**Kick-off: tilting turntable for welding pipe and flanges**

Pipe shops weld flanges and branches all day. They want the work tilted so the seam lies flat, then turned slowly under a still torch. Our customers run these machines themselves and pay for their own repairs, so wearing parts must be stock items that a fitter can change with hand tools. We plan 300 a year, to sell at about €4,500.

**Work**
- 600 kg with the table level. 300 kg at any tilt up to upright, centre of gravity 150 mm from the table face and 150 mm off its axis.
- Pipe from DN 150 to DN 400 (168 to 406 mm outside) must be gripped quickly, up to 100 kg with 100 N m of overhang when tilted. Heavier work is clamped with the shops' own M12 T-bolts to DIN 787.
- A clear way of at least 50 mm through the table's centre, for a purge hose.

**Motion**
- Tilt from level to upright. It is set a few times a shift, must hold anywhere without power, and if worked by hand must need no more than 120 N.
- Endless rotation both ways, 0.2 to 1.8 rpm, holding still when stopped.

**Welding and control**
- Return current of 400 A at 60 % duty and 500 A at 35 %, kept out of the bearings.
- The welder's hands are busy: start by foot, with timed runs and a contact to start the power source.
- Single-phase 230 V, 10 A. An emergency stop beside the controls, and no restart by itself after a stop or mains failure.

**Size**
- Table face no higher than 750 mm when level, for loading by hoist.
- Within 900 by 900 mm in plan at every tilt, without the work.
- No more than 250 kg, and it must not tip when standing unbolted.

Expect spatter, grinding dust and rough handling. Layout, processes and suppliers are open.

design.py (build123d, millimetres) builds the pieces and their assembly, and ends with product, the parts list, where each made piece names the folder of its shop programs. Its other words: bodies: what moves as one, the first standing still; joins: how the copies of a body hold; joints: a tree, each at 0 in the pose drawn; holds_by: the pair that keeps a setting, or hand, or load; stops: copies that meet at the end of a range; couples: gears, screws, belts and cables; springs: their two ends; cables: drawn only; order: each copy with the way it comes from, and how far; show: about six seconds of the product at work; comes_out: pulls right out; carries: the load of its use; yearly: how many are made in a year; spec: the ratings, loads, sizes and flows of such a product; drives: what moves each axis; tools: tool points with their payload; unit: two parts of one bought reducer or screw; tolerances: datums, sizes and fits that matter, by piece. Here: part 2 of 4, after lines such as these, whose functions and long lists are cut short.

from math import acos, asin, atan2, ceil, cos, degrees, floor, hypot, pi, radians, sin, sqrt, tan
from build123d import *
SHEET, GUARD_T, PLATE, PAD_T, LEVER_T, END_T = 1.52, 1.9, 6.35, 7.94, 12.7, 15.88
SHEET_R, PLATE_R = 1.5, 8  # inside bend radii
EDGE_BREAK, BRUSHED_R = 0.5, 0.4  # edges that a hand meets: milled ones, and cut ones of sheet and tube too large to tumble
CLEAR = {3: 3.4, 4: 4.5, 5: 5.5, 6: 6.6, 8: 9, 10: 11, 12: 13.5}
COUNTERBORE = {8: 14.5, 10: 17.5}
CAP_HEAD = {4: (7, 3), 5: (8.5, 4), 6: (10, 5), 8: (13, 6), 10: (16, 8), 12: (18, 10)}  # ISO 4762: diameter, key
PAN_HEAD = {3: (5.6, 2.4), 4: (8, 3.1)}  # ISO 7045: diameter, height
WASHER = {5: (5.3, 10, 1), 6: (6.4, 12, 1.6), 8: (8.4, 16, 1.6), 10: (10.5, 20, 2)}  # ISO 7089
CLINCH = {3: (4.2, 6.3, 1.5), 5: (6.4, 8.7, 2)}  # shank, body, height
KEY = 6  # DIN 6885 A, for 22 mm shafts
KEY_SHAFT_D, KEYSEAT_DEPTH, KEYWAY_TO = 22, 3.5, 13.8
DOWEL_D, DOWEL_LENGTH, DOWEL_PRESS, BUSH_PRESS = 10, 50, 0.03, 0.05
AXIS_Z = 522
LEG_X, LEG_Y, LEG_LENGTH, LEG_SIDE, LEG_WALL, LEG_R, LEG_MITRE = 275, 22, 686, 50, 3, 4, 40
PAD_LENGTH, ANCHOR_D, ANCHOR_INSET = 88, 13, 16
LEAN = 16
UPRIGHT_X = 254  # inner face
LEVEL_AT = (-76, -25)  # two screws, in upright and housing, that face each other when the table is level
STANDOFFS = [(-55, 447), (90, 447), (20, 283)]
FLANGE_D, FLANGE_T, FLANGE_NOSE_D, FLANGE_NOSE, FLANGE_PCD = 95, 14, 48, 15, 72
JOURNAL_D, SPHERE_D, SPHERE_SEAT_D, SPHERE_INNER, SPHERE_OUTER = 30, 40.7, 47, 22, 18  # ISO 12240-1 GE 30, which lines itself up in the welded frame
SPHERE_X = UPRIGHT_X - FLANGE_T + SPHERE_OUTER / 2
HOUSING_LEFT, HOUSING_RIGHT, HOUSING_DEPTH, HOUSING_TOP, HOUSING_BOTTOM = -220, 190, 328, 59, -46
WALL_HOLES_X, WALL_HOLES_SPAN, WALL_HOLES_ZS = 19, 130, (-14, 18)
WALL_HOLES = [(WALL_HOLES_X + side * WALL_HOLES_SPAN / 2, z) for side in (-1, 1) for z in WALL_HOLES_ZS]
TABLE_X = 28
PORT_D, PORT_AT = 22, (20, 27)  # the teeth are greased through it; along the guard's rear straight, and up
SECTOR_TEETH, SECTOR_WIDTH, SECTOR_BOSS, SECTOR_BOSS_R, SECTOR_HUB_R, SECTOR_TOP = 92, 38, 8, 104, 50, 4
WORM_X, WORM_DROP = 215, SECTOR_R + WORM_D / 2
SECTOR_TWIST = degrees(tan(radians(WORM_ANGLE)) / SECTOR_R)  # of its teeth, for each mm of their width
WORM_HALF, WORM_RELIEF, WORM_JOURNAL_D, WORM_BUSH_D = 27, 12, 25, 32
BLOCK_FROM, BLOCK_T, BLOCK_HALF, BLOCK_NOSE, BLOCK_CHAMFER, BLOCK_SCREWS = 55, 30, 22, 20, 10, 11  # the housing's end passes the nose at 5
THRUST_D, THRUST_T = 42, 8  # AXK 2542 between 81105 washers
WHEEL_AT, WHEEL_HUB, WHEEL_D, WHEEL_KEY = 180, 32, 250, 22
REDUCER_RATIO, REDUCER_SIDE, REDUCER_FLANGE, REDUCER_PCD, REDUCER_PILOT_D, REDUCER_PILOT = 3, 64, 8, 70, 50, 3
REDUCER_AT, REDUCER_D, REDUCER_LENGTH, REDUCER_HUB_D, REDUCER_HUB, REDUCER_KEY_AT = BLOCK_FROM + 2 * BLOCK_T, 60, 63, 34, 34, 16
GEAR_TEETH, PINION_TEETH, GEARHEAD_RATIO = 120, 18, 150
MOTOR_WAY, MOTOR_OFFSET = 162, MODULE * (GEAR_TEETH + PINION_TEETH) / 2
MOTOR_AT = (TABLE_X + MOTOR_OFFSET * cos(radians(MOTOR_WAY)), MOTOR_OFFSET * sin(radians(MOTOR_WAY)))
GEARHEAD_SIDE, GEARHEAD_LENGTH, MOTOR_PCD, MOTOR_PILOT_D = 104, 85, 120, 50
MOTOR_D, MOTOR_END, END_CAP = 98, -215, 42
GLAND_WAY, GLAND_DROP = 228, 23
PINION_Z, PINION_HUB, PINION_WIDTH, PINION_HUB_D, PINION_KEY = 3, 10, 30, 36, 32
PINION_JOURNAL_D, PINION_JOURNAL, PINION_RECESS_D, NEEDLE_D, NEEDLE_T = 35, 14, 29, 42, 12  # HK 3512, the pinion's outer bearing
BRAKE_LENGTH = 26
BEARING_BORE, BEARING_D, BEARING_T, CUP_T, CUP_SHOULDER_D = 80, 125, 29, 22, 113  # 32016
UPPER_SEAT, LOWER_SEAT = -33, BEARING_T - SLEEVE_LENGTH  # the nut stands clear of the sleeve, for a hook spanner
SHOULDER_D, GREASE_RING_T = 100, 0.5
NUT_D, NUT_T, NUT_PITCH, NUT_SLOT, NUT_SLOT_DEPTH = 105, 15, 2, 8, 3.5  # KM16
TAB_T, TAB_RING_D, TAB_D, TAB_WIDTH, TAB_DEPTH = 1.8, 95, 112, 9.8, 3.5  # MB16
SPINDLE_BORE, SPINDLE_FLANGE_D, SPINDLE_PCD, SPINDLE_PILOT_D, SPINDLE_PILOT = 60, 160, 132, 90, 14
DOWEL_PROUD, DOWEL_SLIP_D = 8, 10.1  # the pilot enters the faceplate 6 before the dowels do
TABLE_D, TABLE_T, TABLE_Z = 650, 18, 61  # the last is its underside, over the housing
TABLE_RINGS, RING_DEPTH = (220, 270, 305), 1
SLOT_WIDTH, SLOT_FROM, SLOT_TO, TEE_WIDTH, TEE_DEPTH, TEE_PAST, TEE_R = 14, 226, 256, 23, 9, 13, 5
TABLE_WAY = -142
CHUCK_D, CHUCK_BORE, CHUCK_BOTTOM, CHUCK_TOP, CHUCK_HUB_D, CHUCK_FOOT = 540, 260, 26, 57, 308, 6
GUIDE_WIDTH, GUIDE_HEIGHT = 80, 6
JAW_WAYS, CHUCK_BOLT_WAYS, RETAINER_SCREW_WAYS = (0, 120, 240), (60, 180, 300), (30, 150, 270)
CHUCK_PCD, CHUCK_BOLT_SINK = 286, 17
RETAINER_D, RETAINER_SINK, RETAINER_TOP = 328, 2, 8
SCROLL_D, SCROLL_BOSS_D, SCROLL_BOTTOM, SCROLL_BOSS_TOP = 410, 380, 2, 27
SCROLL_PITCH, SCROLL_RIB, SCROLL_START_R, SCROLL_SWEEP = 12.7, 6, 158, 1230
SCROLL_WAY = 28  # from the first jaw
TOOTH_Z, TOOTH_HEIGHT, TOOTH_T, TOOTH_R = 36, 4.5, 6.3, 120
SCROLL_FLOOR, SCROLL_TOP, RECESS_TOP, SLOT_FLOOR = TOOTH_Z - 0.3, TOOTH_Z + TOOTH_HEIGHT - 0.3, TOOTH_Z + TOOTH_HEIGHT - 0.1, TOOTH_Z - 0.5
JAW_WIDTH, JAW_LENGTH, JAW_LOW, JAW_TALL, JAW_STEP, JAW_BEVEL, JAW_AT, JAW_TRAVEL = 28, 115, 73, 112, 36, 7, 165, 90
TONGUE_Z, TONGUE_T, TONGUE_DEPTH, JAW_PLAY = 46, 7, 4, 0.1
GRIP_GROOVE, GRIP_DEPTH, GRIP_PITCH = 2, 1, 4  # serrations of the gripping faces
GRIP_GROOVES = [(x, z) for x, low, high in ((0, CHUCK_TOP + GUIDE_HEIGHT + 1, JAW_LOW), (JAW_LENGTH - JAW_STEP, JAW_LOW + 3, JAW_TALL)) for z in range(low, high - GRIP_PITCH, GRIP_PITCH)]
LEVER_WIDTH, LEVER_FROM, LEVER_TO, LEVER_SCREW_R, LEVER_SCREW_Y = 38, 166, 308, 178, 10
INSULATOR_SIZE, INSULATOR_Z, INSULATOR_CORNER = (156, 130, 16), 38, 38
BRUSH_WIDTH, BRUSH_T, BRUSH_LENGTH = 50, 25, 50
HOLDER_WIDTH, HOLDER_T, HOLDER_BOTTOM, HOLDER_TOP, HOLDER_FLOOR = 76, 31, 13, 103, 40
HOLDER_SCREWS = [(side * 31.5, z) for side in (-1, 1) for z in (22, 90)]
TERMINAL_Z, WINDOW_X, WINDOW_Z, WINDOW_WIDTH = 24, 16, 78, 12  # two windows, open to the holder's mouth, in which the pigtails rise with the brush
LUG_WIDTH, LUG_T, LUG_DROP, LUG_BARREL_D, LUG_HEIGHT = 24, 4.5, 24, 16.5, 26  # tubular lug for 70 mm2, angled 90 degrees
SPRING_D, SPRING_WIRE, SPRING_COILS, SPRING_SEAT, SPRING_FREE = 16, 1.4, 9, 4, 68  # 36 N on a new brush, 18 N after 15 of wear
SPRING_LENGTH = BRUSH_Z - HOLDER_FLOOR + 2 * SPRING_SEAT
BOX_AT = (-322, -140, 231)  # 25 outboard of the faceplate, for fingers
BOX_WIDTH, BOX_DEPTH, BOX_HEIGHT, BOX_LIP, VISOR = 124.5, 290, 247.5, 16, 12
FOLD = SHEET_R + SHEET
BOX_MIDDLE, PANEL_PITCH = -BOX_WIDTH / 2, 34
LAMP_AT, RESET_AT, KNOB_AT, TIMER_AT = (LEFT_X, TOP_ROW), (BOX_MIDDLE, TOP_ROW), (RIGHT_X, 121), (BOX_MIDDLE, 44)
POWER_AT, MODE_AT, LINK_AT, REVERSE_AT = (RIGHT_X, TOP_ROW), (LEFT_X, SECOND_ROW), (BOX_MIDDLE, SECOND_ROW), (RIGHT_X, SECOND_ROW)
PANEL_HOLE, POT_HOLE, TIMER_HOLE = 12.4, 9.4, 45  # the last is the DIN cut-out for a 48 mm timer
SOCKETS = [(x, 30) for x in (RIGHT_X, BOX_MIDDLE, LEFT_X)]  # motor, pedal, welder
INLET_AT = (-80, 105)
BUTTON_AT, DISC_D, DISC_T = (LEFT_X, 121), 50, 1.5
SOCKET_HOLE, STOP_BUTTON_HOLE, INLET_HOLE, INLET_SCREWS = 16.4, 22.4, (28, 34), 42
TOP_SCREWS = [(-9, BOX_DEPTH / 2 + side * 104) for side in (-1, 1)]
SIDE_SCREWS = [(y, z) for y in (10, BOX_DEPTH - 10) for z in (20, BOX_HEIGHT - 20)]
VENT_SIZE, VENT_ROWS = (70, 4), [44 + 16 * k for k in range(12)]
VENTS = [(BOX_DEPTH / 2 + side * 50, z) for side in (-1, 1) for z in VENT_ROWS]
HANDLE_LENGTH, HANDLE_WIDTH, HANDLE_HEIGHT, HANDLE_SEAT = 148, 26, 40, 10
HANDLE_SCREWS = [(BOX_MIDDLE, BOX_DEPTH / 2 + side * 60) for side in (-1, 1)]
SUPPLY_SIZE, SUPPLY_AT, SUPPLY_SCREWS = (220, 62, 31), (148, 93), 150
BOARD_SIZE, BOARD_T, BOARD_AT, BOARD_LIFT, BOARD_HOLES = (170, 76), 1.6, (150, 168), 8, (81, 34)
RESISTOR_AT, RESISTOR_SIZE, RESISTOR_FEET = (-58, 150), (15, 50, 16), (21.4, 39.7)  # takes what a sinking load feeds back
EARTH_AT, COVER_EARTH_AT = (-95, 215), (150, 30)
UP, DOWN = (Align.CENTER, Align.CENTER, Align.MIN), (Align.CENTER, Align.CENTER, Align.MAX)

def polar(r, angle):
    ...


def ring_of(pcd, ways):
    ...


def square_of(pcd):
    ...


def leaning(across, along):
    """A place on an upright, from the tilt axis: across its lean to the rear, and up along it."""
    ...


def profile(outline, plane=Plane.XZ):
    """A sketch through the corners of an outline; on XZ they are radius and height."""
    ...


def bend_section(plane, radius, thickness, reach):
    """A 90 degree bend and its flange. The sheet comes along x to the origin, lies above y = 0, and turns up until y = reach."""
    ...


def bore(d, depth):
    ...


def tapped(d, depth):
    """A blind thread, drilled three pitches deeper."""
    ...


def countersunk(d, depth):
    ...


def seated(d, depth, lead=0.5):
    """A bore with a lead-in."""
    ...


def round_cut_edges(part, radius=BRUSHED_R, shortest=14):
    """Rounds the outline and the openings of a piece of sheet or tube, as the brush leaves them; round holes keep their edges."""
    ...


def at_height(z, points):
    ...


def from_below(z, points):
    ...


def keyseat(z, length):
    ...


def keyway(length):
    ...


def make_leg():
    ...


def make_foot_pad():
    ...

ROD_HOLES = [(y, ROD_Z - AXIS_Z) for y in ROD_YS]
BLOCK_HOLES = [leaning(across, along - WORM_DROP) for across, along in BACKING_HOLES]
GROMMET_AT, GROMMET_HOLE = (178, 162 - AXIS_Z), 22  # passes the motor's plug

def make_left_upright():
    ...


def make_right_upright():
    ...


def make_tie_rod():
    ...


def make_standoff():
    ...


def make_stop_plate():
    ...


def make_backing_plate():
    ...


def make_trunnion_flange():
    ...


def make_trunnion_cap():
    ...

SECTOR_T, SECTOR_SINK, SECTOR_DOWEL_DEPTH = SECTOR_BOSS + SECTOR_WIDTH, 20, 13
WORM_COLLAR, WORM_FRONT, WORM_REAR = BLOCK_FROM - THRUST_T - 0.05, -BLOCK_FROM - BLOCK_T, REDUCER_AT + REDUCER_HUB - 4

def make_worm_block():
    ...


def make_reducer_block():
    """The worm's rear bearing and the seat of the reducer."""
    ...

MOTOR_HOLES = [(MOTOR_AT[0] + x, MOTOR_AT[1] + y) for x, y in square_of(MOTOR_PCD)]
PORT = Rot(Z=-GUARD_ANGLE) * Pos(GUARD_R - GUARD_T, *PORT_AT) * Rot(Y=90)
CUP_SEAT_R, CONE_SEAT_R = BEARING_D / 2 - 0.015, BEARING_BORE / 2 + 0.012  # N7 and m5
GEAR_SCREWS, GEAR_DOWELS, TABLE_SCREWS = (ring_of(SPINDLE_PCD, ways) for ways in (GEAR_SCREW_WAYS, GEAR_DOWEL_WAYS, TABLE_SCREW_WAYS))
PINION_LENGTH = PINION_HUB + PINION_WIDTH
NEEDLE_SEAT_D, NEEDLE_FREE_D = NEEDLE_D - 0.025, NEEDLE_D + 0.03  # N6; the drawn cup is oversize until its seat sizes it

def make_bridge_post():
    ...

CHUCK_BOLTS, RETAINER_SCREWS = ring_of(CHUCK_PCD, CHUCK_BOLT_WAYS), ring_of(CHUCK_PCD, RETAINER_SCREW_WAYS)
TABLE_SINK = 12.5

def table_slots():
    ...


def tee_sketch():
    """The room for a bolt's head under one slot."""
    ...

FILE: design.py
def make_faceplate():
    """It is lifted by eyebolts in the chuck's three threads."""
    rings = [point for r in TABLE_RINGS[::-1] for point in ((r + RING_DEPTH, TABLE_T), (r, TABLE_T - RING_DEPTH), (r - RING_DEPTH, TABLE_T))]
    outline = [(SPINDLE_PILOT_D / 2, 0), (TABLE_D / 2, 0, EDGE_BREAK), (TABLE_D / 2, TABLE_T, 1), *rings, (RETAINER_D / 2, TABLE_T, 0.5),
               (RETAINER_D / 2, TABLE_T - RETAINER_SINK), (SPINDLE_PILOT_D / 2, TABLE_T - RETAINER_SINK, EDGE_BREAK)]
    with BuildPart() as plate:
        revolve(profile(outline), Axis.Z)
        extrude(table_slots(), TABLE_T, mode=Mode.SUBTRACT)
        for angle in JAW_WAYS:
            extrude(Rot(Z=angle) * tee_sketch(), TEE_DEPTH, mode=Mode.SUBTRACT)
        openings = [wire for face in plate.faces().filter_by(Axis.Z) for wire in face.inner_wires() if len(wire.edges()) > 1]
        chamfer([edge for wire in openings if round(wire.center().Z) in (0, TABLE_T) for edge in wire.edges()], EDGE_BREAK)
        with Locations(at_height(TABLE_T - RETAINER_SINK, TABLE_SCREWS)):
            seated(COUNTERBORE[10], TABLE_SINK - RETAINER_SINK, EDGE_BREAK)
            bore(CLEAR[10], TABLE_T)
        with Locations(at_height(TABLE_T, CHUCK_BOLTS)):
            bore(10, TABLE_T)
        with Locations(from_below(0, GEAR_DOWELS)):
            seated(DOWEL_SLIP_D, TABLE_T, 0.8)
    return plate.part


# ================================================================ chuck
RECESS_D, GUIDE_TOP, RETAINER_THREAD = SCROLL_D + 4, CHUCK_TOP + GUIDE_HEIGHT, 12
CHUCK_HUB_R = CHUCK_HUB_D / 2 - 0.12  # running fit in the scroll


def guide_section():
    half = GUIDE_WIDTH / 2
    side = [(half + GUIDE_HEIGHT + EDGE_BREAK, CHUCK_TOP - EDGE_BREAK), (half, GUIDE_TOP)]
    return profile(side + [(-y, z) for y, z in side[::-1]], Plane.YZ)


def slot_section():
    wide, narrow = (JAW_WIDTH + JAW_PLAY) / 2, (JAW_WIDTH + JAW_PLAY) / 2 - TONGUE_DEPTH + 0.2
    low, high = TONGUE_Z + JAW_PLAY / 2, TONGUE_Z + TONGUE_T - JAW_PLAY / 2
    side = [(wide, SLOT_FLOOR), (wide, low), (narrow, low), (narrow, high, EDGE_BREAK), (wide, high), (wide, GUIDE_TOP - EDGE_BREAK), (wide + EDGE_BREAK, GUIDE_TOP)]
    return profile(side + [(-y, *rest) for y, *rest in side[::-1]], Plane.YZ)


def make_chuck_body():
    outline = [(CHUCK_BORE / 2, CHUCK_FOOT, EDGE_BREAK), (CHUCK_HUB_R, CHUCK_FOOT, 0.8), (CHUCK_HUB_R, RECESS_TOP), (RECESS_D / 2, RECESS_TOP), (RECESS_D / 2, CHUCK_BOTTOM, EDGE_BREAK),
               (CHUCK_D / 2, CHUCK_BOTTOM, 1), (CHUCK_D / 2, CHUCK_TOP, EDGE_BREAK), (CHUCK_BORE / 2, CHUCK_TOP, EDGE_BREAK)]
    with BuildPart() as guide:
        extrude(guide_section(), CHUCK_D / 2, dir=(1, 0, 0))
        Cylinder(CHUCK_D / 2, GUIDE_TOP, align=UP, mode=Mode.INTERSECT)
        Cylinder(CHUCK_BORE / 2, GUIDE_TOP, align=UP, mode=Mode.SUBTRACT)
        chamfer([edge for end in guide.faces().filter_by(GeomType.CYLINDER) for edge in end.edges()
                 if edge.geom_type != GeomType.LINE and edge.center().Z > CHUCK_TOP], EDGE_BREAK)
    with BuildPart() as slot:
        extrude(slot_section(), CHUCK_D, dir=(1, 0, 0))
    with BuildPart() as body:
        revolve(profile(outline), Axis.Z)
        with PolarLocations(0, len(JAW_WAYS)):
            add(guide.part)
            add(slot.part, mode=Mode.SUBTRACT)
        with Locations(at_height(CHUCK_TOP, CHUCK_BOLTS)):
            seated(COUNTERBORE[10], CHUCK_BOLT_SINK, EDGE_BREAK)
            bore(CLEAR[10], CHUCK_TOP)
        with Locations(from_below(CHUCK_FOOT, RETAINER_SCREWS)):
            tapped(6, RETAINER_THREAD)
    return body.part


RETAINER = [(CHUCK_BORE / 2, -RETAINER_SINK), (RETAINER_D / 2 - 0.05, -RETAINER_SINK, 0.5), (RETAINER_D / 2 - 0.05, RETAINER_TOP, 0.5),
            (CHUCK_HUB_R + 0.05, RETAINER_TOP), (CHUCK_HUB_R + 0.05, CHUCK_FOOT), (CHUCK_BORE / 2, CHUCK_FOOT, EDGE_BREAK)]


def make_retaining_ring():
    with BuildPart() as ring:
        revolve(profile(RETAINER), Axis.Z)
        with Locations(at_height(RETAINER_TOP, CHUCK_BOLTS)):
            bore(CLEAR[10], RETAINER_TOP + RETAINER_SINK)
        with Locations(from_below(-RETAINER_SINK, RETAINER_SCREWS)):
            countersunk(6, RETAINER_TOP + RETAINER_SINK)
    return ring.part


def spiral(angle, offset=0):
    """A point of the scroll's rib, offset outward from its middle."""
    return polar(SCROLL_START_R + SCROLL_PITCH * angle / 360 + offset, angle)


def scroll_outline(top):
    return [(RETAINER_D / 2 + 0.5, SCROLL_BOTTOM), (SCROLL_BOSS_D / 2, SCROLL_BOTTOM, 1), (SCROLL_BOSS_D / 2, SCROLL_BOSS_TOP), (SCROLL_D / 2, SCROLL_BOSS_TOP, 0.5),
            (SCROLL_D / 2, top), (CHUCK_HUB_D / 2, top), (CHUCK_HUB_D / 2, RETAINER_TOP + 0.1), (RETAINER_D / 2 + 0.5, RETAINER_TOP + 0.1)]


LEVER_SCREWS = [(LEVER_SCREW_R, side * LEVER_SCREW_Y) for side in (-1, 1)]
LEVER_SEAT, LEVER_THREAD, SPIRAL_STEP, NOTCH_WIDTH = SCROLL_BOTTOM + LEVER_T, 10, 30, LEVER_WIDTH + 0.3


def make_scroll():
    half = SCROLL_RIB / 2
    with BuildPart() as scroll:
        revolve(profile(scroll_outline(SCROLL_FLOOR)), Axis.Z)
        with BuildSketch(Plane.XY.offset(SCROLL_FLOOR)):
            with BuildLine():
                for angle in range(0, SCROLL_SWEEP, SPIRAL_STEP):
                    for offset in (-half, half):
                        ThreePointArc(*(spiral(angle + share * SPIRAL_STEP, offset) for share in (0, 0.5, 1)))
                for angle, way in ((0, -90), (SCROLL_SWEEP, 90)):
                    ThreePointArc(spiral(angle, -half), Vector(spiral(angle)) + Vector(polar(half, angle + way)), spiral(angle, half))
            make_face()
        extrude(amount=SCROLL_TOP - SCROLL_FLOOR, dir=(0, 0, 1))
        Box(SCROLL_D, NOTCH_WIDTH, LEVER_SEAT, align=UP, mode=Mode.SUBTRACT)
        with Locations(from_below(LEVER_SEAT, [(side * x, y) for side in (-1, 1) for x, y in LEVER_SCREWS])):
            tapped(6, LEVER_THREAD)
    return scroll.part


def lever_sketch():
    with BuildSketch() as sketch:
        with Locations((LEVER_FROM, 0)):
            Rectangle(LEVER_TO - LEVER_FROM, LEVER_WIDTH, align=(Align.MIN, Align.CENTER))
        fillet(sketch.vertices().group_by(Axis.X)[-1], 15)
    return sketch.sketch


def make_chuck_lever():
    with BuildPart() as lever:
        extrude(lever_sketch(), LEVER_T)
        with Locations(from_below(0, LEVER_SCREWS)):
            countersunk(6, LEVER_T)
    return lever.part


def jaw_teeth(number):
    """The middles of a jaw's teeth from its inner end: each jaw's lie a third of a pitch further out."""
    groove = SCROLL_START_R + SCROLL_PITCH * (0.5 + (JAW_WAYS[number - 1] - SCROLL_WAY) / 360) - JAW_AT
    first, last = ceil((JAW_BEVEL - groove) / SCROLL_PITCH), floor((JAW_LENGTH - JAW_BEVEL - groove) / SCROLL_PITCH)
    return [groove + k * SCROLL_PITCH for k in range(first, last + 1)]


JAW_PLAN = [(x, side * JAW_WIDTH / 2, JAW_BEVEL) for x, side in ((0, -1), (JAW_LENGTH, -1), (JAW_LENGTH, 1), (0, 1))]


def make_jaw(number):
    with BuildPart() as jaw:
        with BuildSketch(Plane.XY.offset(TOOTH_Z)):
            for x in jaw_teeth(number):
                with BuildSketch(mode=Mode.PRIVATE) as tooth:
                    with Locations((x + TOOTH_T / 2 - TOOTH_R, 0)):
                        Circle(TOOTH_R)
                    with Locations((x - TOOTH_T / 2 + TOOTH_R, 0)):
                        Circle(TOOTH_R, mode=Mode.INTERSECT)
                add(tooth.sketch)
        extrude(amount=TOOTH_HEIGHT)
        root, step = TOOTH_Z + TOOTH_HEIGHT, JAW_LENGTH - JAW_STEP
        side_view = [(0, root), (JAW_LENGTH, root), (JAW_LENGTH, JAW_TALL), (step, JAW_TALL), (step, JAW_LOW), (0, JAW_LOW)]
        extrude(profile(side_view), JAW_WIDTH, both=True)
        extrude(profile(JAW_PLAN, Plane.XY), JAW_TALL, mode=Mode.INTERSECT)
        with Locations([(JAW_LENGTH / 2, side * JAW_WIDTH / 2, TONGUE_Z) for side in (-1, 1)]):
            Box(JAW_LENGTH, 2 * TONGUE_DEPTH, TONGUE_T, align=UP, mode=Mode.SUBTRACT)
        with Locations([(x, 0, z) for x, z in GRIP_GROOVES]):
            Box(2 * GRIP_DEPTH, JAW_WIDTH, GRIP_GROOVE, align=UP, mode=Mode.SUBTRACT)
    return jaw.part


# ================================================================ welding return; x along the rear wall, y down it, z out of it
def on_rear_wall(points):
    return [(x, -z) for x, z in points]


INSULATOR_HOLES = [(x - WALL_HOLES_X, z) for x, z in WALL_HOLES]


def make_brush_insulator():
    with BuildPart() as plate:
        with BuildSketch() as sketch:
            with Locations((0, -INSULATOR_Z)):
                Rectangle(*INSULATOR_SIZE[:2])
            chamfer(sketch.vertices().group_by(Axis.Y)[0], INSULATOR_CORNER)
            fillet(sketch.vertices(), 5)
            for d, places in ((CLEAR[6], INSULATOR_HOLES), (5, HOLDER_SCREWS)):
                with Locations(on_rear_wall(places)):
                    Circle(d / 2, mode=Mode.SUBTRACT)
        extrude(amount=INSULATOR_SIZE[2])
    return plate.part


WAY_WIDTH, WAY_DEPTH, WAY_CORNER, TERMINAL_THREAD = BRUSH_WIDTH + 0.3, BRUSH_T + 0.3, 7, 18


def make_brush_holder():
    with BuildPart() as holder:
        with Locations((0, -HOLDER_TOP, 0)):
            Box(HOLDER_WIDTH, HOLDER_TOP - HOLDER_BOTTOM, HOLDER_T, align=(Align.CENTER, Align.MIN, Align.MIN))
        with BuildSketch() as way:
            with Locations((0, -HOLDER_TOP)):
                Rectangle(WAY_WIDTH, HOLDER_TOP - HOLDER_FLOOR, align=(Align.CENTER, Align.MIN))
            fillet(way.vertices().group_by(Axis.Y)[-1], WAY_CORNER)
        extrude(amount=WAY_DEPTH, mode=Mode.SUBTRACT)
        with BuildSketch():
            with Locations([(side * WINDOW_X, -HOLDER_TOP) for side in (-1, 1)]):
                SlotCenterToCenter(2 * (HOLDER_TOP - WINDOW_Z), WINDOW_WIDTH, rotation=90)
            with Locations(on_rear_wall(HOLDER_SCREWS)):
                Circle(CLEAR[5] / 2)
        extrude(amount=HOLDER_T, mode=Mode.SUBTRACT)
        with Locations((0, -TERMINAL_Z, HOLDER_T)):
            tapped(10, TERMINAL_THREAD)
        with Locations(Plane.XZ.offset(HOLDER_FLOOR)):
            with Locations((0, WAY_DEPTH / 2)):
                bore(SPRING_D + 1, SPRING_SEAT)
    return holder.part


def make_brush_spring():
    with BuildPart() as spring:
        with BuildSketch():
            Circle(SPRING_D / 2)
            Circle(SPRING_D / 2 - SPRING_WIRE, mode=Mode.SUBTRACT)
        extrude(amount=SPRING_LENGTH)
    return spring.part


# ================================================================ control box
PANEL_HOLES = [(PANEL_HOLE, [LAMP_AT, RESET_AT, POWER_AT, MODE_AT, LINK_AT, REVERSE_AT]), (POT_HOLE, [KNOB_AT]), (STOP_BUTTON_HOLE, [BUTTON_AT])]
INLET_HOLES = [(INLET_AT[0] + side * INLET_SCREWS / 2, INLET_AT[1]) for side in (-1, 1)]
BACK_HOLES = [(SOCKET_HOLE, SOCKETS), (CLINCH[3][0], INLET_HOLES)]
MOUNT_HOLES = [(y - BOX_AT[1], z - BOX_AT[2]) for y, z in STANDOFFS]
SUPPLY_HOLES = [(SUPPLY_AT[0] + side * SUPPLY_SCREWS / 2, SUPPLY_AT[1]) for side in (-1, 1)]
BOARD_SCREWS = [(a * BOARD_HOLES[0], b * BOARD_HOLES[1]) for a in (-1, 0, 1) for b in (-1, 1)]
BOARD_POSTS = [(BOARD_AT[0] + x, BOARD_AT[1] + y) for x, y in BOARD_SCREWS]
RESISTOR_SCREWS = [(side * RESISTOR_FEET[0] / 2, side * RESISTOR_FEET[1] / 2) for side in (-1, 1)]
RESISTOR_HOLES = [(RESISTOR_AT[0] + x, RESISTOR_AT[1] + y) for x, y in RESISTOR_SCREWS]
SIDE_HOLES = [(CLEAR[6], MOUNT_HOLES), (CLEAR[4], SUPPLY_HOLES), (CLINCH[3][0], BOARD_POSTS)]
BOTTOM_REACH = BOX_WIDTH - 2


def holes_sketch(plane, holes, window=None):
    with BuildSketch(plane) as sketch:
        for d, places in holes:
            with Locations(places):
                Circle(d / 2)
        if window:
            with Locations(window[0]):
                Rectangle(*window[1])
    return sketch.sketch


def make_box_chassis():
    inward, span, rise = Vector(-1, 0, 0), BOX_DEPTH - 2 * FOLD, BOX_HEIGHT - 2 * FOLD
    facing = lambda origin, out, up: Plane(origin, x_dir=out, z_dir=Vector(out).cross(Vector(up)))
    with BuildPart() as box:
        with Locations((-SHEET, FOLD, FOLD)):
            Box(SHEET, span, rise, align=Align.MIN)
        for z, way, reach in ((FOLD, -1, BOTTOM_REACH), (BOX_HEIGHT - FOLD, 1, BOX_LIP)):
            extrude(bend_section(facing((0, FOLD, z), (0, 0, way), inward), SHEET_R, SHEET, reach), span, dir=(0, 1, 0))
        for y, way in ((0, -1), (BOX_DEPTH, 1)):
            extrude(bend_section(facing((0, y - way * FOLD, FOLD), (0, way, 0), inward), SHEET_R, SHEET, FOLD), rise, dir=(0, 0, 1))
            with Locations((BOX_MIDDLE, y - way * SHEET / 2, 0)):
                Box(BOX_WIDTH - 2 * FOLD, SHEET, BOX_HEIGHT, align=UP)
            extrude(bend_section(facing((FOLD - BOX_WIDTH, y, 0), inward, (0, -way, 0)), SHEET_R, SHEET, BOX_LIP), BOX_HEIGHT - FOLD, dir=(0, 0, 1))
        for sketch in (holes_sketch(Plane.XZ, PANEL_HOLES, (TIMER_AT, (TIMER_HOLE, TIMER_HOLE))),
                       holes_sketch(Plane.XZ.offset(-BOX_DEPTH), BACK_HOLES, (INLET_AT, INLET_HOLE)),
                       holes_sketch(Plane.YZ, SIDE_HOLES),
                       holes_sketch(Plane.YZ.offset(-BOX_WIDTH), [(CLINCH[3][0], SIDE_SCREWS)]),
                       holes_sketch(Plane.XY.offset(BOX_HEIGHT), [(CLINCH[3][0], TOP_SCREWS)]),
                       holes_sketch(Plane.XY, [(4, [EARTH_AT]), (CLINCH[3][0], RESISTOR_HOLES)])):
            extrude(sketch, SHEET, both=True, mode=Mode.SUBTRACT)
        round_cut_edges(box.part)
    return box.part


COVER_FOLD_X, COVER_FOLD_Z = SHEET_R - BOX_WIDTH, BOX_HEIGHT - SHEET_R
VISOR_DROP, VISOR_R = 3, 50  # the side's front edge leaves the bend square to it, and blends into its slant


def cover_side(plane):
    knee = (-VISOR, COVER_FOLD_Z - VISOR_DROP)
    with BuildSketch(plane) as side:
        Polygon((0, 0), (BOX_DEPTH, 0), (BOX_DEPTH, COVER_FOLD_Z), (-VISOR, COVER_FOLD_Z), knee, align=None)
        fillet(side.vertices().sort_by_distance((*knee, 0))[0], VISOR_R)
    return side.sketch


def make_box_cover():
    with BuildPart() as cover:
        with Locations((COVER_FOLD_X, -VISOR, BOX_HEIGHT)):
            Box(-COVER_FOLD_X, BOX_DEPTH + VISOR, SHEET, align=Align.MIN)
        fold = Plane((COVER_FOLD_X, -VISOR, BOX_HEIGHT + SHEET), x_dir=(-1, 0, 0), z_dir=(0, -1, 0))
        extrude(bend_section(fold, SHEET_R, SHEET, FOLD), BOX_DEPTH + VISOR, dir=(0, 1, 0))
        side = Plane.YZ.offset(-BOX_WIDTH)
        extrude(cover_side(side), SHEET, dir=(-1, 0, 0))
        with BuildSketch(side):
            with Locations(VENTS):
                SlotOverall(*VENT_SIZE)
            with Locations(SIDE_SCREWS):
                Circle(CLEAR[3] / 2)
            with Locations(COVER_EARTH_AT):
                Circle(2)
        extrude(amount=-SHEET, mode=Mode.SUBTRACT)
        top = holes_sketch(Plane.XY.offset(BOX_HEIGHT), [(CLEAR[3], TOP_SCREWS), (CLINCH[5][0], HANDLE_SCREWS)])
        extrude(top, SHEET, mode=Mode.SUBTRACT)
        round_cut_edges(cover.part)
    return cover.part


def make_speed_board():
    with BuildPart() as board:
        with BuildSketch():
            Rectangle(*BOARD_SIZE)
            with Locations(BOARD_SCREWS):
                Circle(1.6, mode=Mode.SUBTRACT)
        extrude(amount=BOARD_T)
    return board.part


# ================================================================ bought: fasteners and machine elements
def make_turned(*outline):
    with BuildPart() as part:
        revolve(profile(outline), Axis.Z)
    return part.part


def make_ring(inside, outside, height):
    return make_turned((inside / 2, 0), (outside / 2, 0), (outside / 2, height), (inside / 2, height))


def hexagon(across, z=0):
    with BuildSketch(Plane.XY.offset(z)) as sketch:
        RegularPolygon(across / 2, 6, major_radius=False)
    return sketch.sketch


def make_cap_screw(d, length):
    head, key = CAP_HEAD[d]
    with BuildPart() as screw:
        revolve(profile([(0, -length), (d / 2, -length, 0.6), (d / 2, 0), (head / 2, 0), (head / 2, d, d / 12), (0, d)]), Axis.Z)
        extrude(hexagon(key, d), -0.55 * d, mode=Mode.SUBTRACT)
    return screw.part


def make_sunk_screw(length):
    with BuildPart() as screw:
        revolve(profile([(0, -length), (3, -length, 0.6), (3, -3.72), (6.72, 0), (0, 0)]), Axis.Z)
        extrude(hexagon(4), -2.6, mode=Mode.SUBTRACT)
    return screw.part


def make_pan_screw(d, length):
    head, height = PAN_HEAD[d]
    with BuildPart() as screw:
        revolve(profile([(0, -length), (d / 2, -length, 0.4), (d / 2, 0), (head / 2, 0), (head / 2, 0.45 * height), (0.3 * head, height), (0, height)]), Axis.Z)
        with Locations([Location((0, 0, height), (0, 0, turn)) for turn in (0, 90)]):
            Box(0.5 * head, 0.12 * head, 0.55 * height, align=DOWN, mode=Mode.SUBTRACT)
    return screw.part


def make_nut(d, across, height):
    with BuildPart() as nut:
        extrude(hexagon(across), height)
        edge = min(0.06 * across, 2)
        revolve(profile([(d / 2, 0), (across / 2, 0), (0.6 * across, edge), (0.6 * across, height - edge), (across / 2, height), (d / 2, height)]), Axis.Z, mode=Mode.INTERSECT)
    return nut.part


def make_hex_bolt(d, length, across, height):
    with BuildPart() as bolt:
        extrude(hexagon(across), height)
        revolve(profile([(0, -length), (d / 2, -length, 0.6), (d / 2, 0), (0, 0)]), Axis.Z)
    return bolt.part


def make_clinch_nut(d):
    shank, body, height = CLINCH[d]
    return make_turned((d / 2, -0.9), (shank / 2, -0.9), (shank / 2, 0), (body / 2, 0), (body / 2, height), (d / 2, height))


def make_pin(d, length, lead=1):
    return make_turned((0, 0), (d / 2, 0, lead), (d / 2, length, lead), (0, length))


def make_key(length):
    with BuildPart() as key:
        with BuildSketch(Plane.YZ.offset(KEY_SHAFT_D / 2 - KEYSEAT_DEPTH)):
            SlotOverall(length, KEY, rotation=90)
        extrude(amount=KEY)
    return key.part


def make_sphere_outer():
    with BuildPart() as ring:
        revolve(profile([(0, -SPHERE_OUTER / 2), (SPHERE_SEAT_D / 2, -SPHERE_OUTER / 2, 0.6), (SPHERE_SEAT_D / 2, SPHERE_OUTER / 2, 0.6), (0, SPHERE_OUTER / 2)]), Axis.Z)
        Sphere(SPHERE_D / 2 + 0.03, mode=Mode.SUBTRACT)
    return ring.part


def make_sphere_inner():
    with BuildPart() as ring:
        Sphere(SPHERE_D / 2)
        Cylinder(SPHERE_D, SPHERE_INNER, mode=Mode.INTERSECT)
        Cylinder(JOURNAL_D / 2, SPHERE_INNER, mode=Mode.SUBTRACT)
    return ring.part

def make_worm_bush():
    outside = (WORM_BUSH_D + BUSH_PRESS) / 2
    return make_turned(*((r, z, 0.5) for r, z in ((WORM_JOURNAL_D / 2, 0), (outside, 0), (outside, BLOCK_T), (WORM_JOURNAL_D / 2, BLOCK_T))))


def make_needle_bearing():
    inside, outside = PINION_JOURNAL_D / 2 + 0.015, NEEDLE_FREE_D / 2
    return make_turned((inside, 0), (outside, 0, 0.8), (outside, NEEDLE_T, 0.8), (inside, NEEDLE_T))


def make_bearing_cup():
    return make_turned((53.5, 0), (BEARING_D / 2, 0, 1), (BEARING_D / 2, CUP_T, 0.5), (59.5, CUP_T))


def make_bearing_cone():
    """The inner ring with its rollers and cage."""
    return make_turned((BEARING_BORE / 2, 0, 1), (47, 0), (47, 2), (54, 2), (59.45, CUP_T), (57, CUP_T + 3), (52, CUP_T + 3), (52, BEARING_T), (BEARING_BORE / 2, BEARING_T, 1))


def make_grease_ring():
    """Clamped behind the cone, it goes in with the spindle; its rim runs on the cup's face."""
    inner, rim, low = CONE_SEAT_R + 0.05, BEARING_D / 2 - 1, CUP_T - BEARING_T + 0.1
    return make_turned((inner, 0), (rim - GREASE_RING_T, 0), (rim - GREASE_RING_T, low), (rim, low), (rim, GREASE_RING_T), (inner, GREASE_RING_T))


def make_lock_nut():
    with BuildPart() as nut:
        revolve(profile([(BEARING_BORE / 2, 0), (NUT_D / 2, 0, 3), (NUT_D / 2, NUT_T, 1), (BEARING_BORE / 2, NUT_T)]), Axis.Z)
        with PolarLocations(NUT_D / 2, 4):
            Box(2 * NUT_SLOT_DEPTH, NUT_SLOT, NUT_T, align=UP, mode=Mode.SUBTRACT)
    return nut.part


def make_tab_washer():
    """Its inner tab lies in the spindle's groove, and one outer tab is bent into a slot of the nut."""
    slot_r, tab = NUT_D / 2 - NUT_SLOT_DEPTH + 0.2, NUT_SLOT - 0.4
    with BuildPart() as washer:
        with BuildSketch():
            Circle(TAB_RING_D / 2)
            with PolarLocations(TAB_D / 2 - 6, 18, 360 / 19, 360 * 18 / 19):
                Rectangle(12, tab)
            Circle(BEARING_BORE / 2 + 0.1, mode=Mode.SUBTRACT)
            with Locations((BEARING_BORE / 2, 0)):
                Rectangle(2 * TAB_DEPTH, TAB_WIDTH)
        extrude(amount=TAB_T)
        bent = [(BEARING_BORE / 2 + 1, 0), (slot_r + TAB_T, 0, 1), (slot_r + TAB_T, 8), (slot_r, 8), (slot_r, TAB_T), (BEARING_BORE / 2 + 1, TAB_T)]
        extrude(profile(bent), tab / 2, both=True)
    return washer.part


def make_grease_nipple():
    with BuildPart() as nipple:
        revolve(profile([(0, -5.5), (3, -5.5, 0.5), (3, 3), (2.2, 5), (2.2, 6), (3.25, 7.5), (2.2, 10), (0, 10)]), Axis.Z)
        extrude(hexagon(7), 3)
    return nipple.part


def make_port_plug():
    groove, rim = PORT_D / 2, PORT_D / 2 + 2
    return make_turned((0, -2), (groove + 1, -2, 1), (groove + 1, 0), (groove, 0), (groove, GUARD_T), (rim, GUARD_T), (rim, GUARD_T + 2, 1), (0, GUARD_T + 2))


def make_reducer_case():
    """From its mounting face. The gears and bearings inside are left out"""
    pilot, hub, shaft = REDUCER_PILOT_D / 2 - 0.02, REDUCER_HUB_D / 2 + 0.05, WORM_JOURNAL_D / 2 + 0.05
    with BuildPart() as case:
        with BuildSketch():
            RectangleRounded(REDUCER_SIDE, REDUCER_SIDE, 7)
            Circle(pilot, mode=Mode.SUBTRACT)
            with Locations(square_of(REDUCER_PCD)):
                Circle(CLEAR[5] / 2, mode=Mode.SUBTRACT)
        extrude(amount=REDUCER_FLANGE)
        revolve(profile([(hub, -REDUCER_PILOT), (pilot, -REDUCER_PILOT, 0.5), (pilot, 0), (REDUCER_D / 2, 0), (REDUCER_D / 2, REDUCER_LENGTH, 3),
                         (shaft, REDUCER_LENGTH), (shaft, REDUCER_HUB + 0.1), (hub, REDUCER_HUB + 0.1)]), Axis.Z)
    return case.part


def make_reducer_output():
    with BuildPart() as hub:
        revolve(profile([(KEY_SHAFT_D / 2, 0, 0.5), (REDUCER_HUB_D / 2, 0), (REDUCER_HUB_D / 2, REDUCER_HUB), (0, REDUCER_HUB), (0, REDUCER_HUB - 2), (KEY_SHAFT_D / 2, REDUCER_HUB - 2)]), Axis.Z)
        keyway(REDUCER_HUB - 2)
    return hub.part


INPUT_SHOULDER, WHEEL_THREAD = WHEEL_AT - REDUCER_AT, 18
INPUT_END = INPUT_SHOULDER + WHEEL_HUB - 1


def make_reducer_input():
    start, seat = REDUCER_HUB + 0.5, KEY_SHAFT_D / 2 - 0.01
    with BuildPart() as shaft:
        revolve(profile([(0, start), (WORM_JOURNAL_D / 2, start), (WORM_JOURNAL_D / 2, INPUT_SHOULDER), (seat, INPUT_SHOULDER), (seat, INPUT_END, 1), (0, INPUT_END)]), Axis.Z)
        keyseat(INPUT_SHOULDER + WHEEL_HUB / 2, WHEEL_KEY)
        with Locations((0, 0, INPUT_END)):
            bore(8, WHEEL_THREAD)
    return shaft.part


RIM_D, RIM_Z = 22, 30


def make_handwheel():
    rim_r = (WHEEL_D - RIM_D) / 2
    with BuildPart() as spoke:
        with BuildSketch(Plane((20, 0, WHEEL_HUB / 2), x_dir=(0, 1, 0), z_dir=(rim_r - 20, 0, RIM_Z - WHEEL_HUB / 2))):
            Ellipse(11, 6)
        extrude(amount=rim_r - 20)
    with BuildPart() as handle:
        with BuildSketch(Plane.XZ):
            with BuildLine():
                Polyline((0, 90), (0, 15), (8, 15), (8, 23))
                Spline((8, 23), (7, 35), (12.5, 67), (10, 83), (0, 90), tangents=((0, 1), (-1, 0)))
            make_face()
        revolve(axis=Axis.Z)
    with BuildPart() as wheel:
        revolve(profile([(0, 0), (24, 0, 2), (24, WHEEL_HUB, 2), (0, WHEEL_HUB)]), Axis.Z)
        with Locations(Location((0, 0, RIM_Z), (0, 0, 60))):
            Torus(rim_r, RIM_D / 2)
        with PolarLocations(0, 3):
            add(spoke.part)
        with Locations((rim_r, 0, RIM_Z)):
            Cylinder(9, 15, align=UP)
            add(handle.part)
        Cylinder(KEY_SHAFT_D / 2, WHEEL_HUB, align=UP, mode=Mode.SUBTRACT)
        keyway(WHEEL_HUB)
    return wheel.part


def make_grommet():
    """Its slit, which lets it onto the cable, is shut in the hole."""
    groove, rim = GROMMET_HOLE / 2, GROMMET_HOLE / 2 + 2
    return make_turned((4, -2.5), (rim, -2.5, 1), (rim, 0), (groove, 0), (groove, PLATE), (rim, PLATE), (rim, PLATE + 2.5, 1), (4, PLATE + 2.5))


def make_brush():
    with BuildPart() as brush:
        Box(BRUSH_WIDTH, BRUSH_T, BRUSH_LENGTH, align=UP)
        chamfer(brush.edges().filter_by(Axis.Z), 1)
        Cylinder(SPRING_D / 2 + 0.5, SPRING_SEAT, align=UP, mode=Mode.SUBTRACT)
    return brush.part


def make_lug():
    with BuildPart() as lug:
        with BuildSketch():
            Circle(LUG_WIDTH / 2)
            Rectangle(LUG_BARREL_D, LUG_DROP, align=(Align.CENTER, Align.MIN))
            Circle(5.25, mode=Mode.SUBTRACT)
        extrude(amount=LUG_T)
        with Locations((0, LUG_DROP)):
            Cylinder(LUG_BARREL_D / 2, LUG_HEIGHT, align=UP)
    return lug.part


# ================================================================ bought: gearmotor, from the gearhead's mounting face
CAN_END = MOTOR_END + PLATE
SHAFT_SHOULDER, SHAFT_END = PINION_Z + PLATE, PINION_Z + PLATE + PINION_LENGTH - 0.5


def make_gearmotor():
    with BuildPart() as motor:
        with BuildSketch():
            RectangleRounded(GEARHEAD_SIDE, GEARHEAD_SIDE, 9)
        extrude(amount=-GEARHEAD_LENGTH)
        with BuildSketch(Plane.XY.offset(-GEARHEAD_LENGTH)):  # the brake's housing, with the encoder
            RectangleRounded(GEARHEAD_SIDE - 1, GEARHEAD_SIDE - 1, 12)
        extrude(amount=-BRAKE_LENGTH)
        revolve(profile([(0, CAN_END), (MOTOR_D / 2, CAN_END), (MOTOR_D / 2, -10), (MOTOR_PILOT_D / 2 - 0.03, -10), (MOTOR_PILOT_D / 2 - 0.03, 5, 1), (0, 5)]), Axis.Z)
        with Locations((0, 0, 5)):
            bore(25.1, 45)
        with Locations(square_of(MOTOR_PCD)):
            bore(8, 18)
    return motor.part


def make_motor_end_cap():
    with BuildPart() as cap:
        revolve(profile([(0, 0), (MOTOR_D / 2, 0), (MOTOR_D / 2, -7), (MOTOR_D / 2 - 1.5, -8), (MOTOR_D / 2 - 3, -END_CAP, 3), (0, -END_CAP)]), Axis.Z)
        with Locations(Location((0, 0, -16), (0, 90, 0))):
            Cylinder(13, MOTOR_D + 8)
        with Locations(Location((0, 0, -GLAND_DROP), (0, 0, GLAND_WAY)) * Location((MOTOR_D / 2, 0, 0), (0, 90, 0))):
            Cylinder(11, 8, align=DOWN)
            bore(12, 14)
    return cap.part


def make_brush_cap():
    with BuildPart() as cap:
        revolve(profile([(0, 0), (11, 0), (11, 3, 1), (0, 3)]), Axis.Z)
        with Locations((0, 0, 3)):
            Box(16, 2, 1.5, align=DOWN, mode=Mode.SUBTRACT)
    return cap.part


def make_motor_gland():
    with BuildPart() as gland:
        revolve(profile([(0, -7), (6, -7), (6, 5), (7.5, 5), (7.5, 15, 2), (0, 15)]), Axis.Z)
        extrude(hexagon(16), 3)
        extrude(hexagon(16, 6), 5)
        Cylinder(3.7, 40, mode=Mode.SUBTRACT)
    return gland.part


def make_motor_shaft():
    with BuildPart() as shaft:
        revolve(profile([(0, -39.9), (12.5, -39.9), (12.5, SHAFT_SHOULDER), (KEY_SHAFT_D / 2 - 0.01, SHAFT_SHOULDER), (KEY_SHAFT_D / 2 - 0.01, SHAFT_END, 1), (0, SHAFT_END)]), Axis.Z)
        keyseat(SHAFT_SHOULDER + PINION_LENGTH / 2, PINION_KEY)
        with Locations((0, 0, SHAFT_END)):
            bore(6, 18)
    return shaft.part


# ================================================================ bought: control box parts; z = 0 is the panel's outer face
LUG_TIP = -30


def lugs(places, root):
    with Locations(at_height(root, places)):
        Box(3, 0.8, root - LUG_TIP, align=DOWN)


TOGGLE_LUGS = [(x, y) for x in (-5, 5) for y in (-10, 0, 10)]
TWO_LUGS, THREE_LUGS = [(-3, 0), (3, 0)], [(-5, -7), (0, -7), (5, -7)]
TIMER_DEPTH, TIMER_PINS = 92, [(x, y) for y in (-12, 12) for x in (-15, -5, 5, 15)]


def make_toggle():
    with BuildPart() as toggle:
        with Locations((0, 0, -SHEET)):
            Box(20, 30, 20, align=DOWN)
        revolve(profile([(0, -SHEET), (6, -SHEET), (6, 9, 0.6), (4, 9), (4, 7), (0, 7)]), Axis.Z)
        with Locations(Location((0, 0, 5), (-9, 0, 0))):
            Cone(2, 2.7, 19, align=UP)
            with Locations((0, 0, 19)):
                Sphere(2.8)
        lugs(TOGGLE_LUGS, -20 - SHEET)
    return toggle.part


def make_panel_device(thread, bezel, height, inside):
    """A lamp or button: a bezel in front of the panel and a threaded body with two lugs behind."""
    with BuildPart() as device:
        revolve(profile([(0, -23), (thread / 2, -23), (thread / 2, 0), (bezel / 2, 0), (bezel / 2, height, 0.8), (inside / 2, height), (inside / 2, 1), (0, 1)]), Axis.Z)
        lugs(TWO_LUGS, -23)
    return device.part


def make_dome(d, height):
    with BuildPart() as dome:
        Cylinder(d / 2, height, align=UP)
        fillet(dome.edges().sort_by(Axis.Z)[-1], min(0.35 * d, 0.6 * height))
    return dome.part


def make_stop_mushroom():
    return make_turned((0, 0), (9, 0), (9, 16), (20, 18), (20, 26, 3), (0, 28))


SOCKET_LUGS = {3: ring_of(8, (30, 150, 270)), 4: ring_of(8, range(0, 360, 90)), 8: [(x, y) for x in (-4, 0, 4) for y in (-3.5, 0, 3.5) if x or y]}


def make_socket(poles):
    """16 mm round socket: a flange, the thread for the plug's coupling ring in front of it, and the thread for the panel nut behind."""
    with BuildPart() as socket:
        revolve(profile([(0, -23), (8, -23), (8, 0), (9.5, 0), (9.5, 1.5), (8, 1.5), (8, 8, 0.5), (6.5, 8), (6.5, 1), (0, 1)]), Axis.Z)
        lugs(SOCKET_LUGS[poles], -23)
    return socket.part


def make_motor_plug():
    return make_turned((0, 2), (6.4, 2), (6.4, 8), (8, 8), (8, 2), (9.5, 2), (9.5, 17, 1), (7.5, 17), (7.5, 31), (5.5, 39), (0, 39))


def make_potentiometer():
    with BuildPart() as pot:
        revolve(profile([(0, -20), (12, -20), (12, -SHEET), (4.5, -SHEET), (4.5, 6), (3.05, 6), (3.05, -12), (0, -12)]), Axis.Z)
        lugs(THREE_LUGS, -20)
    return pot.part


def make_knob():
    with BuildPart() as knob:
        revolve(profile([(9, 0), (16, 0), (16, 3), (12.5, 5), (11.5, 17, 1), (9, 17), (9, 16), (0, 16), (0, 14), (3, 14), (3, 6), (9, 6)]), Axis.Z)
        with Locations((0, 0, 6)):
            with PolarLocations(14, 8):
                Cylinder(3.5, 12, align=UP, mode=Mode.SUBTRACT)
        pointer = Rot(Z=22.5) * profile([(17, 1.8), (12, 4.7), (10.3, 17), (17, 17)])
        extrude(pointer, 0.5, both=True, mode=Mode.SUBTRACT)
    return knob.part


def make_timer():
    with BuildPart() as timer:
        Box(48, 48, 10, align=UP)
        Box(44.6, 44.6, TIMER_DEPTH - 4, align=DOWN)
        with Locations(at_height(4 - TIMER_DEPTH, TIMER_PINS)):
            Cylinder(2.5, 4, align=DOWN)
        with Locations((0, 12, 10)):
            Box(44, 18, 1, align=DOWN, mode=Mode.SUBTRACT)
        with Locations((0, -10, 10)):
            Box(36, 19, 1, align=UP)
        with Locations([(6.4 * k, -10, 11) for k in range(-2, 3)]):
            Box(3.6, 4.5, 2.5, align=DOWN, mode=Mode.SUBTRACT)
        with Locations([(6.4 * k, y, 11) for k in range(-2, 3) for y in (-16.5, -3.5)]):
            Box(3.6, 2, 1, align=UP)
    return timer.part


def make_timer_display():
    with BuildPart() as display:
        Box(44, 18, 1, align=UP)
        with Locations([(8 * k - 12, 0, 1) for k in range(4)]):
            Box(5.5, 10, 0.3, align=DOWN, mode=Mode.SUBTRACT)
            with Locations((0, -2.3), (0, 2.3)):
                Box(3.3, 3.3, 0.3, align=DOWN)
    return display.part


def make_timer_cover():
    with BuildPart() as cover:
        Box(51, 51, 14, align=UP)
        fillet(cover.edges().filter_by(Axis.Z), 2)
        Box(48, 48, 12.5, align=UP, mode=Mode.SUBTRACT)
    return cover.part


def make_timer_clip():
    with BuildPart() as clip:
        Box(52, 56, 14, align=DOWN)
        Box(44.6, 44.6, 14, align=DOWN, mode=Mode.SUBTRACT)
    return clip.part


INLET_LUGS = [(-7, 8), (7, 8), (0, -8)]  # live, neutral, earth


def make_inlet():
    with BuildPart() as inlet:
        with BuildSketch():
            RectangleRounded(INLET_SCREWS + 9, INLET_HOLE[1] + 4, 6)
            with Locations((-INLET_SCREWS / 2, 0), (INLET_SCREWS / 2, 0)):
                Circle(CLEAR[3] / 2, mode=Mode.SUBTRACT)
        extrude(amount=3)
        Box(INLET_HOLE[0] - 0.6, INLET_HOLE[1] - 0.6, 23, align=DOWN)
        mouth = [(-12, -4), (12, -4), (12, 12, 4), (-12, 12, 4)]  # IEC 60320 C14
        extrude(profile(mouth, Plane.XY.offset(3)), -16, mode=Mode.SUBTRACT)
        with Locations((-7, 2, -13), (7, 2, -13), (0, 6, -13)):
            Box(2, 4, 12, align=UP)
        with Locations((0, -11, 3)):
            Box(22, 8, 1, align=UP)
        lugs(INLET_LUGS, -23)
    return inlet.part


SUPPLY_AC, SUPPLY_DC, SUPPLY_STEP = [(-101, y) for y in (-10, 0, 10)], [(101, y) for y in (-6, 6)], 16  # earth, neutral, live; minus, plus


def make_power_supply():
    length, width, height = SUPPLY_SIZE
    with BuildPart() as supply:
        Box(length, width, SUPPLY_STEP - 3, align=UP)
        Box(length - 36, width, height, align=UP)
        with Locations(at_height(SUPPLY_STEP, SUPPLY_AC + SUPPLY_DC)):
            Cylinder(3.5, 3, align=DOWN)
        with Locations(from_below(0, [(-SUPPLY_SCREWS / 2, 0), (SUPPLY_SCREWS / 2, 0)])):
            bore(4, 8)
    return supply.part


RESISTOR_FOOT, RESISTOR_LEAD = 2, 10


def make_brake_resistor():
    width, length, height = RESISTOR_SIZE
    with BuildPart() as resistor:
        Box(width, length, height, align=UP)
        with BuildSketch():
            with Locations(RESISTOR_SCREWS):
                Rectangle(8, 10)
                Circle(CLEAR[3] / 2, mode=Mode.SUBTRACT)
        extrude(amount=RESISTOR_FOOT)
        with Locations([(x, 0, height) for x in (-4, 0, 4)]):
            Box(2, length, 1.5, align=DOWN, mode=Mode.SUBTRACT)
        with Locations((0, 0, height / 2)):
            Cylinder(1.2, length + 2 * RESISTOR_LEAD, rotation=(90, 0, 0))
    return resistor.part


def make_box_handle():
    half = HANDLE_LENGTH / 2
    with BuildPart() as handle:
        with BuildSketch(Plane.YZ) as side:
            Polygon((-half, 0), (half, 0), (half, 6), (half - 20, HANDLE_HEIGHT), (20 - half, HANDLE_HEIGHT), (-half, 6), align=None)
            Polygon((26 - half, 0), (half - 26, 0), (half - 32, HANDLE_HEIGHT - 12), (32 - half, HANDLE_HEIGHT - 12), align=None, mode=Mode.SUBTRACT)
            fillet(side.vertices().filter_by(lambda v: v.Y > 10), 9)
        extrude(amount=HANDLE_WIDTH / 2, both=True)
        chamfer([e for f in handle.faces().filter_by(Axis.X) for e in f.edges() if e.center().Z > 1], 1.2)
        with Locations([(0, y - BOX_DEPTH / 2, HANDLE_SEAT) for _, y in HANDLE_SCREWS]):
            Box(18, 18, HANDLE_HEIGHT, align=UP, mode=Mode.SUBTRACT)
            bore(CLEAR[5], HANDLE_SEAT)
    return handle.part


# ================================================================ where things sit
FLIP = Rotation(180, 0, 0)
TILT = Pos(0, 0, AXIS_Z)
RIGHT = TILT * Location(Plane.YZ)
LEFT = TILT * Location(Plane((0, 0, 0), x_dir=(0, -1, 0), z_dir=(-1, 0, 0)))
SIDES = (LEFT, RIGHT)
DECK = TILT * Pos(TABLE_X, 0, HOUSING_TOP)
TABLE = DECK * Rot(Z=TABLE_WAY)
CHUCK = TABLE * Pos(0, 0, TABLE_Z + TABLE_T)
SCROLL = CHUCK * Rot(Z=SCROLL_WAY)
MOTOR = TILT * Pos(*MOTOR_AT, HOUSING_TOP - PLATE)
PINION = MOTOR * Rot(Z=MOTOR_WAY + 180 + ((MOTOR_WAY - TABLE_WAY) * GEAR_TEETH - 180) / PINION_TEETH)
GLAND = MOTOR * Pos(0, 0, CAN_END - GLAND_DROP) * Rot(Z=GLAND_WAY) * Pos(MOTOR_D / 2, 0, 0) * Rot(Y=90)
WORM_WAY = (0, *leaning(1, 0))
BLOCKS = TILT * Location(Plane((WORM_X, *leaning(0, -WORM_DROP)), x_dir=(1, 0, 0), z_dir=WORM_WAY))
WORM = BLOCKS * Rot(Z=(LEAN - 90 + (HOUSING_RIGHT + SECTOR_T - SECTOR_WIDTH / 2 - WORM_X) * SECTOR_TWIST) * SECTOR_TEETH - 90)
REDUCER = BLOCKS * Pos(0, 0, REDUCER_AT)
BRIDGE = TILT * Pos(*MOTOR_AT, HOUSING_TOP) * Rot(Z=MOTOR_WAY)
PORT_PLUG = DECK * Rot(Z=MOTOR_WAY) * PORT
REAR_WALL = TILT * Location(Plane((WALL_HOLES_X, HOUSING_DEPTH / 2, 0), x_dir=(1, 0, 0), z_dir=(0, 1, 0)))
HOLDER = REAR_WALL * Pos(0, 0, INSULATOR_SIZE[2])
TERMINAL = HOLDER * Pos(0, -TERMINAL_Z, HOLDER_T)
BRUSH_WAY = TILT * Pos(WALL_HOLES_X, HOUSING_DEPTH / 2 + INSULATOR_SIZE[2] + WAY_DEPTH / 2, 0)
BOX = Pos(*BOX_AT)


def front(place, turn=0):
    return BOX * Location(Plane.XZ) * Pos(*place) * Rot(Z=turn)


def back(place):
    return BOX * Location(Plane((place[0], BOX_DEPTH, place[1]), x_dir=(-1, 0, 0), z_dir=(0, 1, 0)))


def inside(place, x=0):
    """On the box's right wall or a plane parallel to it, facing left."""
    return BOX * Location(Plane((x, *place), x_dir=(0, -1, 0), z_dir=(-1, 0, 0)))


def upright(side, place, depth):
    """On an upright, depth outside its inner face, facing outward."""
    return SIDES[side > 0] * Pos(side * place[0], place[1], UPRIGHT_X + depth)


BEHIND = Pos(0, 0, -SHEET) * FLIP
TOGGLES = [front(POWER_AT), front(MODE_AT, 180), front(LINK_AT, 180), front(REVERSE_AT, 180)]
BOARD, SUPPLY = inside(BOARD_AT, -BOARD_LIFT), inside(SUPPLY_AT, -SHEET)
EARTH, COVER_EARTH = BOX * Pos(*EARTH_AT), inside(COVER_EARTH_AT, -BOX_WIDTH - SHEET) * FLIP
STOP_BUTTON = front(BUTTON_AT) * Pos(0, 0, DISC_T)
RESISTOR = BOX * Pos(*RESISTOR_AT, SHEET)
KNOB_LIFT = 1.5

if __name__ == "__main__":
    leg, pad, tie_rod, standoff = make_leg(), make_foot_pad(), make_tie_rod(), make_standoff()
    flange, outer_ring, inner_ring, cap, worm_bush = make_trunnion_flange(), make_sphere_outer(), make_sphere_inner(), make_trunnion_cap(), make_worm_bush()
    cup, cone, bridge_post, lever, wheel_key = make_bearing_cup(), make_bearing_cone(), make_bridge_post(), make_chuck_lever(), make_key(WHEEL_KEY)
    m4x16, m5x16, m5x45, m6x10, m6x16, m6x25, m8x30, m8x55 = (make_cap_screw(*size) for size in ((4, 16), (5, 16), (5, 45), (6, 10), (6, 16), (6, 25), (8, 30), (8, 55)))
    m8x20, m8x50, m10x25, m10x30, m10x40, m10x55, m12x35 = (make_cap_screw(*size) for size in ((8, 20), (8, 50), (10, 25), (10, 30), (10, 40), (10, 55), (12, 35)))
    sunk16, sunk20, m3x6, m3x8, m4x6 = make_sunk_screw(16), make_sunk_screw(20), make_pan_screw(3, 6), make_pan_screw(3, 8), make_pan_screw(4, 6)
    washer = {d: make_ring(*size) for d, size in WASHER.items()}
    dowel, clinch3, clinch5, toggle = make_pin(DOWEL_D, DOWEL_LENGTH), make_clinch_nut(3), make_clinch_nut(5), make_toggle()
    panel_nut, socket_nut, brush_cap = make_nut(12, 15, 2.5), make_nut(16, 19, 3), make_brush_cap()
    earth_stud, earth_tag = make_turned((0, 0), (2, 0), (2, 12, 0.4), (0, 12)), make_ring(4.3, 12, 1.6)
    thrust, post, m4_nut = make_ring(WORM_JOURNAL_D, THRUST_D, THRUST_T), make_ring(3, CLINCH[3][0], BOARD_LIFT), make_nut(4, 7, 3.2)
    pad_y = (LEG_LENGTH - PAD_LENGTH) / 2
    flange_screws = [upright(side, place, PLATE) for side in (-1, 1) for place in square_of(FLANGE_PCD)]
    rod_screws = [upright(side, place, PLATE) for side in (-1, 1) for place in ROD_HOLES]
    motor_screws = [TILT * Pos(x, y, HOUSING_TOP) for x, y in MOTOR_HOLES]
    cover_screws = [*(BOX * Pos(x, y, BOX_HEIGHT) for x, y in TOP_SCREWS), *(inside(place, -BOX_WIDTH) for place in SIDE_SCREWS)]
    handle_screws = [BOX * Pos(x, y, BOX_HEIGHT + SHEET) for x, y in HANDLE_SCREWS]
    bearings = [DECK * Pos(0, 0, UPPER_SEAT), DECK * Pos(0, 0, LOWER_SEAT) * FLIP]
    levers = [SCROLL * Rot(Z=way) * Pos(0, 0, SCROLL_BOTTOM) for way in (0, 180)]
    jaws = [CHUCK * Rot(Z=way) * Pos(JAW_AT, 0, 0) for way in JAW_WAYS]
    over = lambda d: Pos(0, 0, WASHER[d][2])

    assembly = Compound(children=[
        *[Pos(side * LEG_X, LEG_Y, PAD_T + LEG_SIDE / 2) * leg for side in (-1, 1)],  # Leg
        *[Pos(side * LEG_X, LEG_Y + y, 0) * Rot(Z=180 * (y > 0)) * pad for side in (-1, 1) for y in (-pad_y, 0, pad_y)],  # Foot pad
        upright(-1, (0, 0), 0) * make_left_upright(),  # Left upright-1
        upright(1, (0, 0), 0) * make_right_upright(),  # Right upright-1
        upright(1, (0, 0), -END_T) * Rot(Z=LEAN) * make_stop_plate(),  # Stop plate-1
        upright(1, leaning(0, -WORM_DROP), PLATE) * Rot(Z=LEAN) * make_backing_plate(),  # Backing plate-1
        *[upright(1, place, 0) * FLIP * tie_rod for place in ROD_HOLES],  # Tie rod
        *[place * washer[10] for place in rod_screws],  # Tie rod washer
        *[place * over(10) * m10x25 for place in rod_screws],  # Tie rod screw
        *[side * Pos(0, 0, UPRIGHT_X) * flange for side in SIDES],  # Trunnion flange
        *[side * Pos(0, 0, SPHERE_X) * outer_ring for side in SIDES],  # Trunnion outer ring
        *[place * washer[8] for place in flange_screws],  # Flange washer
        *[place * over(8) * m8x20 for place in flange_screws],  # Flange screw
        upright(-1, LEVEL_AT, PLATE) * washer[8],  # Pointer washer-1
        upright(-1, LEVEL_AT, PLATE) * over(8) * make_cap_screw(8, 25),  # Pointer screw-1
        upright(-1, GROMMET_AT, 0) * make_grommet(),  # Grommet-1
        BLOCKS * Pos(0, 0, -BLOCK_FROM) * FLIP * make_worm_block(),  # Worm block-1
        BLOCKS * Pos(0, 0, BLOCK_FROM) * make_reducer_block(),  # Reducer block-1
        *[BLOCKS * Pos(0, 0, z) * worm_bush for z in (WORM_FRONT, BLOCK_FROM)],  # Worm bush
        *[upright(1, place, PLATE + END_T) * m12x35 for place in BLOCK_HOLES],  # Block screw
